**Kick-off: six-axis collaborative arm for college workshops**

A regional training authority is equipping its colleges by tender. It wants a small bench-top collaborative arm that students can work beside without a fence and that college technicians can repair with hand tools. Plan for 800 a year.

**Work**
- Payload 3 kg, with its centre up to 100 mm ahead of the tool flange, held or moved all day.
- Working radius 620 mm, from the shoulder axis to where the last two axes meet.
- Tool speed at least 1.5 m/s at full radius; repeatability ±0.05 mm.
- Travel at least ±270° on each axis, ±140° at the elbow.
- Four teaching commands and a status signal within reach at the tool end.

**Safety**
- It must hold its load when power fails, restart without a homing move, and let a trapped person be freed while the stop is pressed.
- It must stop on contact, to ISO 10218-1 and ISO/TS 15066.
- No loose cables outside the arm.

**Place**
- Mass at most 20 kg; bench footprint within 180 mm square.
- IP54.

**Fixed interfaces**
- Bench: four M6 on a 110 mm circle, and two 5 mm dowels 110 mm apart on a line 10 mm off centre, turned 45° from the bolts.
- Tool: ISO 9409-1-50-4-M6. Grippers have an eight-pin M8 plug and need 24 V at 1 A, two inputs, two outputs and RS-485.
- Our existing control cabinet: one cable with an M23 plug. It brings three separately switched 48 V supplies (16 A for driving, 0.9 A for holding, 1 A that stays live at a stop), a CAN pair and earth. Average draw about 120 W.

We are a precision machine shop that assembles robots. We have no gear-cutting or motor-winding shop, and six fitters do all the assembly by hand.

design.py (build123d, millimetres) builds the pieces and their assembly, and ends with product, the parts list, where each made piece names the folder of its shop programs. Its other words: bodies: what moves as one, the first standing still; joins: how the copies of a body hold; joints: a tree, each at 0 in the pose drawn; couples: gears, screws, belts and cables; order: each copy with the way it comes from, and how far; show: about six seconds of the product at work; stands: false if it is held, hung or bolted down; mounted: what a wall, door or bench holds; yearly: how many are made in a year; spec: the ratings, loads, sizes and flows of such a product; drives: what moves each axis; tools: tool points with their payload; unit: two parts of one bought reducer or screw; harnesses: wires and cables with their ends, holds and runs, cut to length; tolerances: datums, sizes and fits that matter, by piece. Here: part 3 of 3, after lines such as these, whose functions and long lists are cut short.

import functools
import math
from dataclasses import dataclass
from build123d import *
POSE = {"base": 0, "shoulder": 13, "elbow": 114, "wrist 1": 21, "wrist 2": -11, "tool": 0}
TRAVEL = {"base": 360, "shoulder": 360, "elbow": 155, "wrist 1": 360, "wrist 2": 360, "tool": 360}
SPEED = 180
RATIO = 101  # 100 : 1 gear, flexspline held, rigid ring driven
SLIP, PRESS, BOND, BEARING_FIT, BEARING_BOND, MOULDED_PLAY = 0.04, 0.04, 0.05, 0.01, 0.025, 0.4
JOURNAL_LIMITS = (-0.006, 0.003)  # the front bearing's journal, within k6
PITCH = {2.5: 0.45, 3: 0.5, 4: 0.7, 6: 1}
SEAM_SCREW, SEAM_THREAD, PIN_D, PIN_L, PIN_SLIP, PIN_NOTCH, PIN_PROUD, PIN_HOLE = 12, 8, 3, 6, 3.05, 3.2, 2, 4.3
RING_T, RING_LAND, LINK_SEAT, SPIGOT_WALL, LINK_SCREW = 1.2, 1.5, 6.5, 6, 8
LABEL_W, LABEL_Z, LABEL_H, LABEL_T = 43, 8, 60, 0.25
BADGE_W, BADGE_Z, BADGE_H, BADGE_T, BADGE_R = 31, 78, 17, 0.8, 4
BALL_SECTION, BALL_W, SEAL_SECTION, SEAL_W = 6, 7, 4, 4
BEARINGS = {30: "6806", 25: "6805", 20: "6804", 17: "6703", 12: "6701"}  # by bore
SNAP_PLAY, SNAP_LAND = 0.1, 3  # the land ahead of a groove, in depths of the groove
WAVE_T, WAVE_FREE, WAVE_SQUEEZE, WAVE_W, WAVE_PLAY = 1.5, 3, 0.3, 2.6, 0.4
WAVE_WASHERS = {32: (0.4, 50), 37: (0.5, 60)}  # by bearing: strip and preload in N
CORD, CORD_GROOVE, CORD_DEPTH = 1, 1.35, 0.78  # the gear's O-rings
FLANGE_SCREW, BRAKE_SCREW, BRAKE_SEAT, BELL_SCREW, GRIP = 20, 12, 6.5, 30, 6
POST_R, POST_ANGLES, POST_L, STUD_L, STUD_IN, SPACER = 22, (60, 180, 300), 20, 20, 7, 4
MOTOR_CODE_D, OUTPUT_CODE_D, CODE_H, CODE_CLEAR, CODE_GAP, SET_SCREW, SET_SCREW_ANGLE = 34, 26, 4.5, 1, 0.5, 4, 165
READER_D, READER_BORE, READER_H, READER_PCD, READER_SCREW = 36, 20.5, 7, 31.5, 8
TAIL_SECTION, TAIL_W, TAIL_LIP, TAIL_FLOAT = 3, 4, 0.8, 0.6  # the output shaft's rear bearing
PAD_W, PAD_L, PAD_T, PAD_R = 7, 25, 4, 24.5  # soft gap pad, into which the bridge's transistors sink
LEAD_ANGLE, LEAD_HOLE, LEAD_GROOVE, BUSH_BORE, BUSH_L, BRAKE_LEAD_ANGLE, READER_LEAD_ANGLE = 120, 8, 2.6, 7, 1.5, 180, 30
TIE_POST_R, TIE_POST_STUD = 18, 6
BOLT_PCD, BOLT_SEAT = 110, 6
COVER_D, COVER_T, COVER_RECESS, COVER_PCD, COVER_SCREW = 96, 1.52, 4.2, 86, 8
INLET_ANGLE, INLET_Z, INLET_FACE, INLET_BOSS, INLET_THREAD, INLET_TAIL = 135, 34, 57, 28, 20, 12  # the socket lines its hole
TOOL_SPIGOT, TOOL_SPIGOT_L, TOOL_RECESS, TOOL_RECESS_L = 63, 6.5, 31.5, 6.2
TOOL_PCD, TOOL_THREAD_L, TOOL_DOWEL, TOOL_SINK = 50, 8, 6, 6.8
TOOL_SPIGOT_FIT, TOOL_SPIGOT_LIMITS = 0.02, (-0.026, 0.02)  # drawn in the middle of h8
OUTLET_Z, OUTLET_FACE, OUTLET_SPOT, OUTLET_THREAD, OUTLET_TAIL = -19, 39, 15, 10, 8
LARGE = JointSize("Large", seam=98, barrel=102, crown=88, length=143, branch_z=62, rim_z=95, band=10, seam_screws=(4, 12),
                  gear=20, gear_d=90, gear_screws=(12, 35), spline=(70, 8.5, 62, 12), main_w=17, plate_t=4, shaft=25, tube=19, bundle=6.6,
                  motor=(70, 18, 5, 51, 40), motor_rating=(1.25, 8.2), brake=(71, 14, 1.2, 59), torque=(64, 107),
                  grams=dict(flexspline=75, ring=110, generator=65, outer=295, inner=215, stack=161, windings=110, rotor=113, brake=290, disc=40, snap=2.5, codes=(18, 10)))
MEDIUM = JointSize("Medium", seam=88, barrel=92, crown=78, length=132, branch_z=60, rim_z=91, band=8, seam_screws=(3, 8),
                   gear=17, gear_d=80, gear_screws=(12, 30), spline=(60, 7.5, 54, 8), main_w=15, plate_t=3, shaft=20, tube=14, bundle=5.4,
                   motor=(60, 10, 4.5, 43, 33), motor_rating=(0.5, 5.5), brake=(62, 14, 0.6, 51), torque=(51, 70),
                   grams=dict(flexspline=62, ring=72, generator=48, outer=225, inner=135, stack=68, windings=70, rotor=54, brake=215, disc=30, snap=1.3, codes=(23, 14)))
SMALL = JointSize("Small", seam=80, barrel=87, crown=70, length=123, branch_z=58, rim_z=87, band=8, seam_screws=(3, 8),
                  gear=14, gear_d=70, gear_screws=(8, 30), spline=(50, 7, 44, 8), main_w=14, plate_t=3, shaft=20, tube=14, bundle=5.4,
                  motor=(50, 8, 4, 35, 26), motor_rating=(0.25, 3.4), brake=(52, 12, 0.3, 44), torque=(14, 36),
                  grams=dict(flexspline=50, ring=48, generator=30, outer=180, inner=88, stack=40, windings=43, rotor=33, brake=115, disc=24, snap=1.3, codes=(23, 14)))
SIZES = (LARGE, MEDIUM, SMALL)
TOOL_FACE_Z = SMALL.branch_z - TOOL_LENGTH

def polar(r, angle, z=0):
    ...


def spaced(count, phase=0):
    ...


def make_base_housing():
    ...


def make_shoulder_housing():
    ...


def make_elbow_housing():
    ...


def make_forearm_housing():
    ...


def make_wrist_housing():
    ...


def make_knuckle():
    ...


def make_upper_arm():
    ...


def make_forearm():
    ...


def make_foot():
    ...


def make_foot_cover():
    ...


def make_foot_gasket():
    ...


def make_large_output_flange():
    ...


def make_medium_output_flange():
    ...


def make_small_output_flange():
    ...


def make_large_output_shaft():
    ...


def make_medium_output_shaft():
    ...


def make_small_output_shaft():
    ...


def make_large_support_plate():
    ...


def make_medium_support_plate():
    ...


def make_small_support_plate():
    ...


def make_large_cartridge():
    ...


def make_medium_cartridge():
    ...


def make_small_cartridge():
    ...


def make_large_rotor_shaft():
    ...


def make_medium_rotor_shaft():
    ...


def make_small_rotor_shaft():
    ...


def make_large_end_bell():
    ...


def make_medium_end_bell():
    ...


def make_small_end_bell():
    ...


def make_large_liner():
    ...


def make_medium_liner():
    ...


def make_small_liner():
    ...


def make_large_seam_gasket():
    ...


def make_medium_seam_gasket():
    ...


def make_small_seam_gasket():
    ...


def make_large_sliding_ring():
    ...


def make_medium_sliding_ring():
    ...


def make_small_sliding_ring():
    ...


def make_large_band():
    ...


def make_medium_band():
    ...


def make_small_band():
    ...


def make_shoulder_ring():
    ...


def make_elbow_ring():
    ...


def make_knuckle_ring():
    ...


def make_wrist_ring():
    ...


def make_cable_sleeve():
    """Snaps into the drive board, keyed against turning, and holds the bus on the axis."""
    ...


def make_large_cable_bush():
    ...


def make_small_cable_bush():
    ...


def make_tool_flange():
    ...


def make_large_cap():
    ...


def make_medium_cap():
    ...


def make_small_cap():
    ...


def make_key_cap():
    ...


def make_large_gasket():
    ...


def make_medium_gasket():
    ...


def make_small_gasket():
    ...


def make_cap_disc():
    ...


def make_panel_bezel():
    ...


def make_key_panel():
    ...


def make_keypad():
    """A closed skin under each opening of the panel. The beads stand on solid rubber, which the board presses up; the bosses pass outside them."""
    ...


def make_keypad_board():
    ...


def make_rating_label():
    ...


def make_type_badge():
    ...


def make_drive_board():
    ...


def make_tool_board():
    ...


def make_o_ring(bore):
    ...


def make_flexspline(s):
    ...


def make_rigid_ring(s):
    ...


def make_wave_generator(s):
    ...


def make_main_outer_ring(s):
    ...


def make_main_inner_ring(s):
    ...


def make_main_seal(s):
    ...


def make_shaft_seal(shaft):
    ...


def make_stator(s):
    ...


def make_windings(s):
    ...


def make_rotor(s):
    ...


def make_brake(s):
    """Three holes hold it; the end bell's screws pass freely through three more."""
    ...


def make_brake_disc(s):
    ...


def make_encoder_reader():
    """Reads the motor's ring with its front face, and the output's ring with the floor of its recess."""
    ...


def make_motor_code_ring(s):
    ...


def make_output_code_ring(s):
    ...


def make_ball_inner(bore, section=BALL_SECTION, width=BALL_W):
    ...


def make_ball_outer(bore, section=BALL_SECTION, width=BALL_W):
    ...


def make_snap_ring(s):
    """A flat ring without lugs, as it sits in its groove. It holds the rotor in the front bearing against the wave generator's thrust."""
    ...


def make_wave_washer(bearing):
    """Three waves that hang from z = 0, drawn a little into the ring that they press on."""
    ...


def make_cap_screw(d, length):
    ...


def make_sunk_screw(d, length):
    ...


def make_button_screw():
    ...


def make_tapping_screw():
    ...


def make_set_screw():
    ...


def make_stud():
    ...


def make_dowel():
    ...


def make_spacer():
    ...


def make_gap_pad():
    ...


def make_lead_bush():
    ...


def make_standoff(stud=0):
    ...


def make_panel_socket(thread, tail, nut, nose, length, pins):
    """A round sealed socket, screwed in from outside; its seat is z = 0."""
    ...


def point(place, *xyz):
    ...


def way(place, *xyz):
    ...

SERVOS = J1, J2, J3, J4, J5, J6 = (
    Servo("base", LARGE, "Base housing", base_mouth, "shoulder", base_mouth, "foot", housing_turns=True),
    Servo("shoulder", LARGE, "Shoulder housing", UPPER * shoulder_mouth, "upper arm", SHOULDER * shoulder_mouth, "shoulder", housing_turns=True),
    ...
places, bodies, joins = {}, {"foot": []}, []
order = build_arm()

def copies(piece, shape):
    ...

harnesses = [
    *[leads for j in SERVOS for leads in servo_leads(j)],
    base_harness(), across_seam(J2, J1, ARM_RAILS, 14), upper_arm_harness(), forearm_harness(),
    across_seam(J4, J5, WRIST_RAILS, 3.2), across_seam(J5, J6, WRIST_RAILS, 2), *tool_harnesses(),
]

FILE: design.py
# ================================================================ list of pieces
GREY, WHITE, BLUE = "#c6c8d0 paint", "#ececee plastic", "#14308c plastic"


def made(name, material, finish):
    return {name: {"folder": name.lower().replace(" ", "_"), "material": material, "finish": finish}}


def bought(name, what, material, finish, grams, **more):
    return {name: {"bought": what, "material": material, "finish": finish, "grams": grams, **more}}


def thread(male, d, start, end, pitch=None):
    return {"male": male, "d": d, "pitch": pitch or PITCH[d], "from": list(start), "to": list(end)}


def joint_pieces(s):
    n, g = s.name, s.grams
    gear = f"strain wave reducer, hat unit {s.gear} with crossed roller bearing, 100 to 1, {s.torque[0]} N m average, {s.torque[1]} N m peak"
    motor = f"frameless torque motor {s.stator_d} x {s.stack}, bore {s.rotor_bore}, {s.motor_rating[0]} N m, 48 V, 3100 rpm"
    brake = f"thin spring-applied brake {s.brake[2]} N m, 48 V, sliding hub {s.hub_bore} with two flats, {s.brake[0]} x {s.brake[1]}"
    strip, preload = WAVE_WASHERS[s.ball_d]
    washer = f"wave spring washer for a {s.ball_d} mm bearing, {s.ball_d - WAVE_PLAY:g} x {s.ball_d - WAVE_PLAY - 2 * WAVE_W:g} x {strip}, {WAVE_FREE} high when free, {preload} N"
    ring_threads = [thread(False, 3, polar(s.spline_pcd / 2, a, s.main_z), polar(s.spline_pcd / 2, a, s.main_z + GRIP + 2)) for a in spaced(s.spline_n)]
    set_thread = lambda bore, outside: [thread(False, 2.5, *[polar(d / 2, SET_SCREW_ANGLE, CODE_H / 2) for d in (outside, bore)])]
    return {
        **made(f"{n} output flange", "aluminium 7075-T6", "aluminium"), **made(f"{n} output shaft", "stainless steel 304", "stainless steel"),
        **made(f"{n} support plate", "aluminium 6061-T6", "aluminium"), **made(f"{n} cartridge", "aluminium 6061-T6", "aluminium"),
        **made(f"{n} rotor shaft", "alloy steel 42CrMo4", "blackened steel"), **made(f"{n} sliding ring", "acetal (POM)", "#d8d9dc plastic"),
        **made(f"{n} band", "rubber NBR", BLUE), **made(f"{n} cap", "ABS", WHITE), **made(f"{n} gasket", "foam", "#b4b6bc plastic"),
        **made(f"{n} end bell", "aluminium 6061-T6", "aluminium"), **made(f"{n} liner", "PA6", "white plastic"), **made(f"{n} seam gasket", "foam", "#b4b6bc plastic"),
        **{f"O-ring {bore}": {"bought": f"ORING {bore}x{CORD}", "material": "rubber NBR"} for bore in s.cords},
        **bought(f"{n} flexspline", gear, "alloy steel", "bright steel", g["flexspline"]),
        **bought(f"{n} rigid ring", gear, "ductile iron", "grey steel", g["ring"]),
        **bought(f"{n} wave generator", gear, "bearing steel", "bright steel", g["generator"]),
        **bought(f"{n} crossed roller outer ring", gear, "bearing steel", "bright steel", g["outer"]),
        **bought(f"{n} crossed roller inner ring", gear, "bearing steel", "bright steel", g["inner"], threads=ring_threads),
        **bought(f"{n} lip seal", gear, "rubber NBR", "black rubber", 4),
        **bought(f"{n} stator", motor, "laminated silicon steel", "steel", g["stack"]),
        **bought(f"{n} windings", motor, "copper, potted", "copper", g["windings"]),
        **bought(f"{n} rotor", motor, "steel ring with neodymium magnets", "nickel", g["rotor"]),
        **bought(f"{n} brake", brake, "steel", "blackened steel", g["brake"]),
        **bought(f"{n} brake disc", brake, "steel", "grey steel", g["disc"]),
        **bought(f"Wave washer {s.ball_d}", washer, "spring steel", "blackened steel", 1, flexible=True),
        **bought(f"Snap ring {s.front_d}", f"shaft snap ring WR {s.front_d} x {s.snap_t}, flat circlip without lugs, groove {s.groove_d:g} x {s.snap_t + SNAP_PLAY:g}",
                 "spring steel", "blackened steel", g["snap"], flexible=True),
        **bought(f"Motor code ring {s.motor_code_bore}", f"magnetic encoder ring {MOTOR_CODE_D}, set screw hub, bore {s.motor_code_bore}", "stainless steel", "dark steel",
                 g["codes"][0], threads=set_thread(s.motor_code_bore, MOTOR_CODE_D)),
        **bought(f"Output code ring {s.output_code_bore}", f"absolute magnetic encoder ring {OUTPUT_CODE_D}, set screw hub, bore {s.output_code_bore}", "stainless steel",
                 "dark steel", g["codes"][1], threads=set_thread(s.output_code_bore, OUTPUT_CODE_D)),
        **{k: v for d in (s.track_d, s.nose_d) for k, v in bought(f"Shaft seal {d}", f"shaft seal G {d} x {d + 2 * SEAL_SECTION} x {SEAL_W}", "rubber NBR", "black rubber", 2).items()},
    }


pieces = {
    **{k: v for n in ("Foot", "Base housing", "Shoulder housing", "Upper arm", "Elbow housing", "Knuckle", "Forearm", "Forearm housing", "Wrist housing")
       for k, v in made(n, "aluminium A356", GREY).items()},
    **{k: v for s in SIZES for k, v in joint_pieces(s).items()},
    **{k: v for n in ("Shoulder", "Elbow", "Knuckle", "Wrist") for k, v in made(f"{n} ring", "rubber NBR", BLUE).items()},
    **made("Foot cover", "aluminium 5052-H32", "aluminium"),
    **made("Foot gasket", "rubber EPDM", "black rubber"),
    **made("Tool flange", "aluminium 6061-T6", "aluminium"),
    **{k: v for n in ("Cable sleeve", "Large cable bush", "Small cable bush") for k, v in made(n, "TPU", "white plastic").items()},  # 64 Shore D
    **made("Key cap", "ABS", WHITE), **made("Key panel", "PC", "black plastic"),
    **made("Keypad", "silicone", "#70747c plastic"),  # translucent grey, so that the status light shines through
    **made("Cap disc", "PC", WHITE), **made("Panel bezel", "PC", WHITE),
    **made("Drive board", "FR4", "green"), **made("Tool board", "FR4", "green"), **made("Keypad board", "FR4", "green"),
    **bought("Rating label", f"self-adhesive polyester label {LABEL_W} x {LABEL_H}", "PET", "#dfe1e8 plastic", 1),
    **bought("Type badge", f"self-adhesive domed label {BADGE_W} x {BADGE_H}", "PET", "#cfd0d6 plastic", 0.5),
    # Its turn count outlasts a power cut if the braked joint runs on by less than 90 degrees.
    **bought("Encoder reader", f"dual absolute magnetic encoder reader {READER_D} x {READER_H}, 19 bit, non-volatile turn counter, 3.3 V, with lead", "aluminium", "black anodised", 10,
             threads=[thread(False, 2.5, polar(READER_PCD / 2, a, READER_H), polar(READER_PCD / 2, a, READER_H - GRIP)) for a in POST_ANGLES]),
    **bought("Gap pad", f"self-adhesive thermal gap pad {PAD_L} x {PAD_W} x {PAD_T}, 6 W/mK, insulating", "silicone", "grey rubber", 2.5),
    **bought("Spacer", f"round spacer M3 x {SPACER}, bore 3.2, outside 6, aluminium", "aluminium", "aluminium", 0.2),
    **bought("Standoff", f"stainless hexagon pillar M3 x {POST_L}, tapped through", "stainless steel", "stainless steel", 3.2,
             threads=[thread(False, 3, (0, 0, 0), (0, 0, POST_L))]),

    **bought("Tie post", f"stainless hexagon pillar M3 x {POST_L} with a {TIE_POST_STUD} mm stud", "stainless steel", "stainless steel", 4.1,
             threads=[thread(True, 3, (0, 0, 0), (0, 0, -TIE_POST_STUD))]),
    **bought("Lead bush", f"nylon insulating bush {BUSH_BORE} x {LEAD_HOLE} x {BUSH_L}", "PA6", "white plastic", 0.1),
    **bought("Base socket", "panel connector M23, 3 power pins and earth of 30 A, 4 signal pins, front mount M20 x 1.5, 250 V, with leads", "brass", "nickel", 52,
             threads=[thread(True, INLET_THREAD, (0, 0, 0), (0, 0, -INLET_TAIL), 1.5)]),
    **bought("Tool socket", "panel connector M8, 8 pins, front mount M10 x 1, 30 V, 1.5 A, with leads", "brass", "nickel", 8,
             threads=[thread(True, OUTLET_THREAD, (0, 0, 0), (0, 0, -OUTLET_TAIL), 1)]),
    **{f"Bearing {n} {ring}": {"bought": f"BEARING {n}"} for n in ("6804", "6805") for ring in ("inner", "outer")},
    **{k: v for bore, section, width, grams in ((12, TAIL_SECTION, TAIL_W, 1.5), (17, TAIL_SECTION, TAIL_W, 2), (30, BALL_SECTION, BALL_W, 12))
       for ring in ("inner", "outer") for k, v in bought(
        f"Bearing {BEARINGS[bore]} {ring}", f"shielded ball bearing {BEARINGS[bore]}, {bore} x {bore + 2 * section} x {width}", "bearing steel", "bright steel", grams).items()},
    "Bell screw": {"bought": f"ISO4762 M3x{BELL_SCREW}"}, "Reader screw": {"bought": f"ISO4762 M2.5x{READER_SCREW}"}, "Set screw": {"bought": f"ISO4026 M2.5x{SET_SCREW}"},
    "Gear screw M3x35": {"bought": "ISO4762 M3x35"}, "Gear screw M3x30": {"bought": "ISO4762 M3x30"},
    "Flange screw": {"bought": f"ISO4762 M3x{FLANGE_SCREW}"}, "Brake screw": {"bought": f"ISO4762 M3x{BRAKE_SCREW}"},
    "Seam screw M4": {"bought": f"ISO10642 M4x{SEAM_SCREW}"}, "Seam screw M3": {"bought": f"ISO10642 M3x{SEAM_SCREW}"},
    "Link screw M3": {"bought": f"ISO4762 M3x{LINK_SCREW}"}, "Link screw M2.5": {"bought": f"ISO4762 M2.5x{LINK_SCREW}"},
    "Cap screw": {"bought": "ISO4762 M3x8"}, "Board screw": {"bought": "ISO4762 M3x10"}, "Earth screw": {"bought": "ISO4762 M3x6"},
    "Cover screw": {"bought": f"ISO7380 M3x{COVER_SCREW}"}, "Panel screw": {"bought": "TAPPING 2.2x6.5"},
    "Stud": {"bought": f"ROD M3x{STUD_L}"}, "Dowel": {"bought": f"ISO2338 {PIN_D}x{PIN_L}"},
}

if __name__ == "__main__":
    assembly = Compound(children=[
        *copies("Foot", make_foot()),  # Foot
        *copies("Foot cover", make_foot_cover()),  # Foot cover
        *copies("Foot gasket", make_foot_gasket()),  # Foot gasket
        *copies("Base housing", make_base_housing()),  # Base housing
        *copies("Shoulder housing", make_shoulder_housing()),  # Shoulder housing
        *copies("Upper arm", make_upper_arm()),  # Upper arm
        *copies("Elbow housing", make_elbow_housing()),  # Elbow housing
        *copies("Knuckle", make_knuckle()),  # Knuckle
        *copies("Forearm", make_forearm()),  # Forearm
        *copies("Forearm housing", make_forearm_housing()),  # Forearm housing
        *copies("Wrist housing", make_wrist_housing()),  # Wrist housing
        *copies("Tool flange", make_tool_flange()),  # Tool flange
        *copies("Shoulder ring", make_shoulder_ring()),  # Shoulder ring
        *copies("Elbow ring", make_elbow_ring()),  # Elbow ring
        *copies("Knuckle ring", make_knuckle_ring()),  # Knuckle ring
        *copies("Wrist ring", make_wrist_ring()),  # Wrist ring
        *copies("Large output flange", make_large_output_flange()),  # Large output flange
        *copies("Large output shaft", make_large_output_shaft()),  # Large output shaft
        *copies("Large support plate", make_large_support_plate()),  # Large support plate
        *copies("Large cartridge", make_large_cartridge()),  # Large cartridge
        *copies("Large rotor shaft", make_large_rotor_shaft()),  # Large rotor shaft
        *copies("Large end bell", make_large_end_bell()),  # Large end bell
        *copies("Large liner", make_large_liner()),  # Large liner
        *copies("Large seam gasket", make_large_seam_gasket()),  # Large seam gasket
        *copies("Large sliding ring", make_large_sliding_ring()),  # Large sliding ring
        *copies("O-ring 54", make_o_ring(LARGE.cords[0])),  # O-ring 54
        *copies("O-ring 75", make_o_ring(LARGE.cords[1])),  # O-ring 75
        *copies("Large band", make_large_band()),  # Large band
        *copies("Large gasket", make_large_gasket()),  # Large gasket
        *copies("Large cap", make_large_cap()),  # Large cap
        *copies("Large flexspline", make_flexspline(LARGE)),  # Large flexspline
        *copies("Large rigid ring", make_rigid_ring(LARGE)),  # Large rigid ring
        *copies("Large wave generator", make_wave_generator(LARGE)),  # Large wave generator
        *copies("Large crossed roller outer ring", make_main_outer_ring(LARGE)),  # Large crossed roller outer ring
        *copies("Large crossed roller inner ring", make_main_inner_ring(LARGE)),  # Large crossed roller inner ring
        *copies("Large lip seal", make_main_seal(LARGE)),  # Large lip seal
        *copies("Large stator", make_stator(LARGE)),  # Large stator
        *copies("Large windings", make_windings(LARGE)),  # Large windings
        *copies("Large rotor", make_rotor(LARGE)),  # Large rotor
        *copies("Large brake", make_brake(LARGE)),  # Large brake
        *copies("Large brake disc", make_brake_disc(LARGE)),  # Large brake disc
        *copies("Medium output flange", make_medium_output_flange()),  # Medium output flange
        *copies("Medium output shaft", make_medium_output_shaft()),  # Medium output shaft
        *copies("Medium support plate", make_medium_support_plate()),  # Medium support plate
        *copies("Medium cartridge", make_medium_cartridge()),  # Medium cartridge
        *copies("Medium rotor shaft", make_medium_rotor_shaft()),  # Medium rotor shaft
        *copies("Medium end bell", make_medium_end_bell()),  # Medium end bell
        *copies("Medium liner", make_medium_liner()),  # Medium liner
        *copies("Medium seam gasket", make_medium_seam_gasket()),  # Medium seam gasket
        *copies("Medium sliding ring", make_medium_sliding_ring()),  # Medium sliding ring
        *copies("O-ring 46", make_o_ring(MEDIUM.cords[0])),  # O-ring 46
        *copies("O-ring 65", make_o_ring(MEDIUM.cords[1])),  # O-ring 65
        *copies("Medium band", make_medium_band()),  # Medium band
        *copies("Medium gasket", make_medium_gasket()),  # Medium gasket
        *copies("Medium cap", make_medium_cap()),  # Medium cap
        *copies("Medium flexspline", make_flexspline(MEDIUM)),  # Medium flexspline
        *copies("Medium rigid ring", make_rigid_ring(MEDIUM)),  # Medium rigid ring
        *copies("Medium wave generator", make_wave_generator(MEDIUM)),  # Medium wave generator
        *copies("Medium crossed roller outer ring", make_main_outer_ring(MEDIUM)),  # Medium crossed roller outer ring
        *copies("Medium crossed roller inner ring", make_main_inner_ring(MEDIUM)),  # Medium crossed roller inner ring
        *copies("Medium lip seal", make_main_seal(MEDIUM)),  # Medium lip seal
        *copies("Medium stator", make_stator(MEDIUM)),  # Medium stator
        *copies("Medium windings", make_windings(MEDIUM)),  # Medium windings
        *copies("Medium rotor", make_rotor(MEDIUM)),  # Medium rotor
        *copies("Medium brake", make_brake(MEDIUM)),  # Medium brake
        *copies("Medium brake disc", make_brake_disc(MEDIUM)),  # Medium brake disc
        *copies("Small output flange", make_small_output_flange()),  # Small output flange
        *copies("Small output shaft", make_small_output_shaft()),  # Small output shaft
        *copies("Small support plate", make_small_support_plate()),  # Small support plate
        *copies("Small cartridge", make_small_cartridge()),  # Small cartridge
        *copies("Small rotor shaft", make_small_rotor_shaft()),  # Small rotor shaft
        *copies("Small end bell", make_small_end_bell()),  # Small end bell
        *copies("Small liner", make_small_liner()),  # Small liner
        *copies("Small seam gasket", make_small_seam_gasket()),  # Small seam gasket
        *copies("Small sliding ring", make_small_sliding_ring()),  # Small sliding ring
        *copies("O-ring 37", make_o_ring(SMALL.cords[0])),  # O-ring 37
        *copies("O-ring 55", make_o_ring(SMALL.cords[1])),  # O-ring 55
        *copies("Small band", make_small_band()),  # Small band
        *copies("Small gasket", make_small_gasket()),  # Small gasket
        *copies("Small cap", make_small_cap()),  # Small cap
        *copies("Small flexspline", make_flexspline(SMALL)),  # Small flexspline
        *copies("Small rigid ring", make_rigid_ring(SMALL)),  # Small rigid ring
        *copies("Small wave generator", make_wave_generator(SMALL)),  # Small wave generator
        *copies("Small crossed roller outer ring", make_main_outer_ring(SMALL)),  # Small crossed roller outer ring
        *copies("Small crossed roller inner ring", make_main_inner_ring(SMALL)),  # Small crossed roller inner ring
        *copies("Small lip seal", make_main_seal(SMALL)),  # Small lip seal
        *copies("Small stator", make_stator(SMALL)),  # Small stator
        *copies("Small windings", make_windings(SMALL)),  # Small windings
        *copies("Small rotor", make_rotor(SMALL)),  # Small rotor
        *copies("Small brake", make_brake(SMALL)),  # Small brake
        *copies("Small brake disc", make_brake_disc(SMALL)),  # Small brake disc
        *copies("Key cap", make_key_cap()),  # Key cap
        *copies("Key panel", make_key_panel()),  # Key panel
        *copies("Keypad", make_keypad()),  # Keypad
        *copies("Keypad board", make_keypad_board()),  # Keypad board
        *copies("Panel bezel", make_panel_bezel()),  # Panel bezel
        *copies("Cap disc", make_cap_disc()),  # Cap disc
        *copies("Rating label", make_rating_label()),  # Rating label
        *copies("Type badge", make_type_badge()),  # Type badge
        *copies("Drive board", make_drive_board()),  # Drive board
        *copies("Tool board", make_tool_board()),  # Tool board
        *copies("Cable sleeve", make_cable_sleeve()),  # Cable sleeve
        *copies("Large cable bush", make_large_cable_bush()),  # Large cable bush
        *copies("Small cable bush", make_small_cable_bush()),  # Small cable bush
        *copies("Encoder reader", make_encoder_reader()),  # Encoder reader
        *copies("Spacer", make_spacer()),  # Spacer
        *copies("Standoff", make_standoff()),  # Standoff
        *copies("Stud", make_stud()),  # Stud
        *copies("Dowel", make_dowel()),  # Dowel
        *copies("Bearing 6806 inner", make_ball_inner(LARGE.front_d)),  # Bearing 6806 inner
        *copies("Bearing 6806 outer", make_ball_outer(LARGE.front_d)),  # Bearing 6806 outer
        *copies("Bearing 6805 inner", make_ball_inner(LARGE.shaft)),  # Bearing 6805 inner
        *copies("Bearing 6805 outer", make_ball_outer(LARGE.shaft)),  # Bearing 6805 outer
        *copies("Snap ring 30", make_snap_ring(LARGE)),  # Snap ring 30
        *copies("Wave washer 37", make_wave_washer(LARGE.ball_d)),  # Wave washer 37
        *copies("Shaft seal 26", make_shaft_seal(LARGE.track_d)),  # Shaft seal 26
        *copies("Shaft seal 22", make_shaft_seal(LARGE.nose_d)),  # Shaft seal 22
        *copies("Motor code ring 22", make_motor_code_ring(LARGE)),  # Motor code ring 22
        *copies("Output code ring 18", make_output_code_ring(LARGE)),  # Output code ring 18
        *copies("Bearing 6703 inner", make_ball_inner(LARGE.tail_d, TAIL_SECTION, TAIL_W)),  # Bearing 6703 inner
        *copies("Bearing 6703 outer", make_ball_outer(LARGE.tail_d, TAIL_SECTION, TAIL_W)),  # Bearing 6703 outer
        *copies("Bearing 6804 inner", make_ball_inner(SMALL.shaft)),  # Bearing 6804 inner
        *copies("Bearing 6804 outer", make_ball_outer(SMALL.shaft)),  # Bearing 6804 outer
        *copies("Snap ring 25", make_snap_ring(SMALL)),  # Snap ring 25
        *copies("Wave washer 32", make_wave_washer(SMALL.ball_d)),  # Wave washer 32
        *copies("Shaft seal 21", make_shaft_seal(SMALL.track_d)),  # Shaft seal 21
        *copies("Shaft seal 17", make_shaft_seal(SMALL.nose_d)),  # Shaft seal 17
        *copies("Motor code ring 17", make_motor_code_ring(SMALL)),  # Motor code ring 17
        *copies("Output code ring 13", make_output_code_ring(SMALL)),  # Output code ring 13
        *copies("Bearing 6701 inner", make_ball_inner(SMALL.tail_d, TAIL_SECTION, TAIL_W)),  # Bearing 6701 inner
        *copies("Bearing 6701 outer", make_ball_outer(SMALL.tail_d, TAIL_SECTION, TAIL_W)),  # Bearing 6701 outer
        *copies("Lead bush", make_lead_bush()),  # Lead bush
        *copies("Gap pad", make_gap_pad()),  # Gap pad
        *copies("Tie post", make_standoff(TIE_POST_STUD)),  # Tie post
        *copies("Base socket", make_panel_socket(INLET_THREAD, INLET_TAIL, 24, 23, 18, 8)),  # Base socket
        *copies("Tool socket", make_panel_socket(OUTLET_THREAD, OUTLET_TAIL, 12, 8, 10, 8)),  # Tool socket
        *copies("Gear screw M3x35", make_cap_screw(3, 35)),  # Gear screw M3x35
        *copies("Gear screw M3x30", make_cap_screw(3, 30)),  # Gear screw M3x30
        *copies("Flange screw", make_cap_screw(3, FLANGE_SCREW)),  # Flange screw
        *copies("Brake screw", make_cap_screw(3, BRAKE_SCREW)),  # Brake screw
        *copies("Bell screw", make_cap_screw(3, BELL_SCREW)),  # Bell screw
        *copies("Reader screw", make_cap_screw(2.5, READER_SCREW)),  # Reader screw
        *copies("Set screw", make_set_screw()),  # Set screw
        *copies("Seam screw M4", make_sunk_screw(4, SEAM_SCREW)),  # Seam screw M4
        *copies("Seam screw M3", make_sunk_screw(3, SEAM_SCREW)),  # Seam screw M3
        *copies("Link screw M3", make_cap_screw(3, LINK_SCREW)),  # Link screw M3
        *copies("Link screw M2.5", make_cap_screw(2.5, LINK_SCREW)),  # Link screw M2.5
        *copies("Cap screw", make_cap_screw(3, 8)),  # Cap screw
        *copies("Board screw", make_cap_screw(3, 10)),  # Board screw
        *copies("Earth screw", make_cap_screw(3, 6)),  # Earth screw
        *copies("Cover screw", make_button_screw()),  # Cover screw
        *copies("Panel screw", make_tapping_screw()),  # Panel screw
    ])


def sense(j):
    """The joint's axis, so that a positive angle turns the outer link about it."""
    return way(j.case, 0, 0, 1 if j.housing_turns or j is J3 else -1)


product = {
    "name": "Six-axis collaborative arm, 3 kg",
    "yearly": 800,
    "pieces": pieces,
    "bodies": bodies,
    # Glue is retaining compound on shafts and in bores, and peel-off adhesive film under discs, bezel, key panel, gaskets, pads and labels.
    # The long links' spigots take a medium-strength grade, which parts when warmed: it bears 2 MPa at peak torque, so the screws can't slip in their holes.
    "joins": joins,
    "tolerances": {
        **{f"{s.name} rotor shaft": {"features": [{"at": [(s.front_d + BEARING_FIT) / 2, 0, s.front_ball_z + BALL_W / 2], "size": list(JOURNAL_LIMITS)}]} for s in SIZES},
        "Tool flange": {"features": [  # recess, spigot and pin hole of ISO 9409-1
            {"at": [0, TOOL_RECESS / 2, TOOL_FACE_Z + TOOL_RECESS_L / 2], "size": "H7"},
            {"at": [0, (TOOL_SPIGOT - TOOL_SPIGOT_FIT) / 2, TOOL_FACE_Z + TOOL_SPIGOT_L / 2], "size": list(TOOL_SPIGOT_LIMITS)},
            {"at": [TOOL_PCD / 2, 0, TOOL_FACE_Z + TOOL_RECESS_L / 2], "size": "H7"}]},
    },
    "joints": [
        *[{"name": j.name, "type": "hinge", "on": j.out_link if j.housing_turns else j.case_link, "moves": j.case_link if j.housing_turns else j.out_link,
           "at": point(j.case, 0, 0, j.size.main_z + j.size.main_w / 2), "axis": sense(j),
           "range": [-TRAVEL[j.name] - POSE[j.name], TRAVEL[j.name] - POSE[j.name]]} for j in SERVOS],
        *[{"name": f"{j.name} rotor", "type": "hinge", "on": j.case_link, "moves": f"{j.name} rotor",
           "at": point(j.case, 0, 0, j.size.front_ball_z), "axis": sense(j)} for j in SERVOS],
    ],
    "couples": [{"follows": f"{j.name} rotor", "drive": j.name, "ratio": -RATIO if j.housing_turns else RATIO,
                 "between": [j.generator, j.flexspline if j.housing_turns else j.rigid_ring], "unit": True} for j in SERVOS],
    "drives": [{"joint": j.name, "by": [j.stator, j.rotor], "rated": j.size.rated, "peak": j.size.torque[1], "speed": SPEED, "brake": True} for j in SERVOS],
    "tools": [{"on": "Tool flange-1", "at": point(J6.out, 0, 0, TOOL_FACE_Z), "payload_kg": 3}],
    "order": order,
    "harnesses": harnesses,
    "show": [
        {"move": {"shoulder": 5, "elbow": -35, "wrist 1": -28, "wrist 2": -79}, "seconds": 1.2},
        {"move": {"shoulder": 22, "elbow": -18, "wrist 1": -62, "tool": 90}, "seconds": 0.8},
        {"move": {"shoulder": -10, "elbow": -45, "wrist 1": -3}, "seconds": 0.8},
        {"move": {"base": -120, "tool": -270}, "seconds": 2},
        {"move": {"shoulder": 38, "elbow": -48, "wrist 1": -48}, "seconds": 0.8},
        {"move": {j.name: 0 for j in SERVOS}, "seconds": 1.6},
    ],
    "stands": False,
    "mounted": ["Foot-1"],  # by four M6, which belong to the bench and aren't drawn
    "spec": {"grams": 16500, "volts": 48, "watts": 120, "ip": 54, "mates": [["Tool flange-1", f"PCD {TOOL_PCD}"], ["Foot-1", f"PCD {BOLT_PCD}"]]},
}
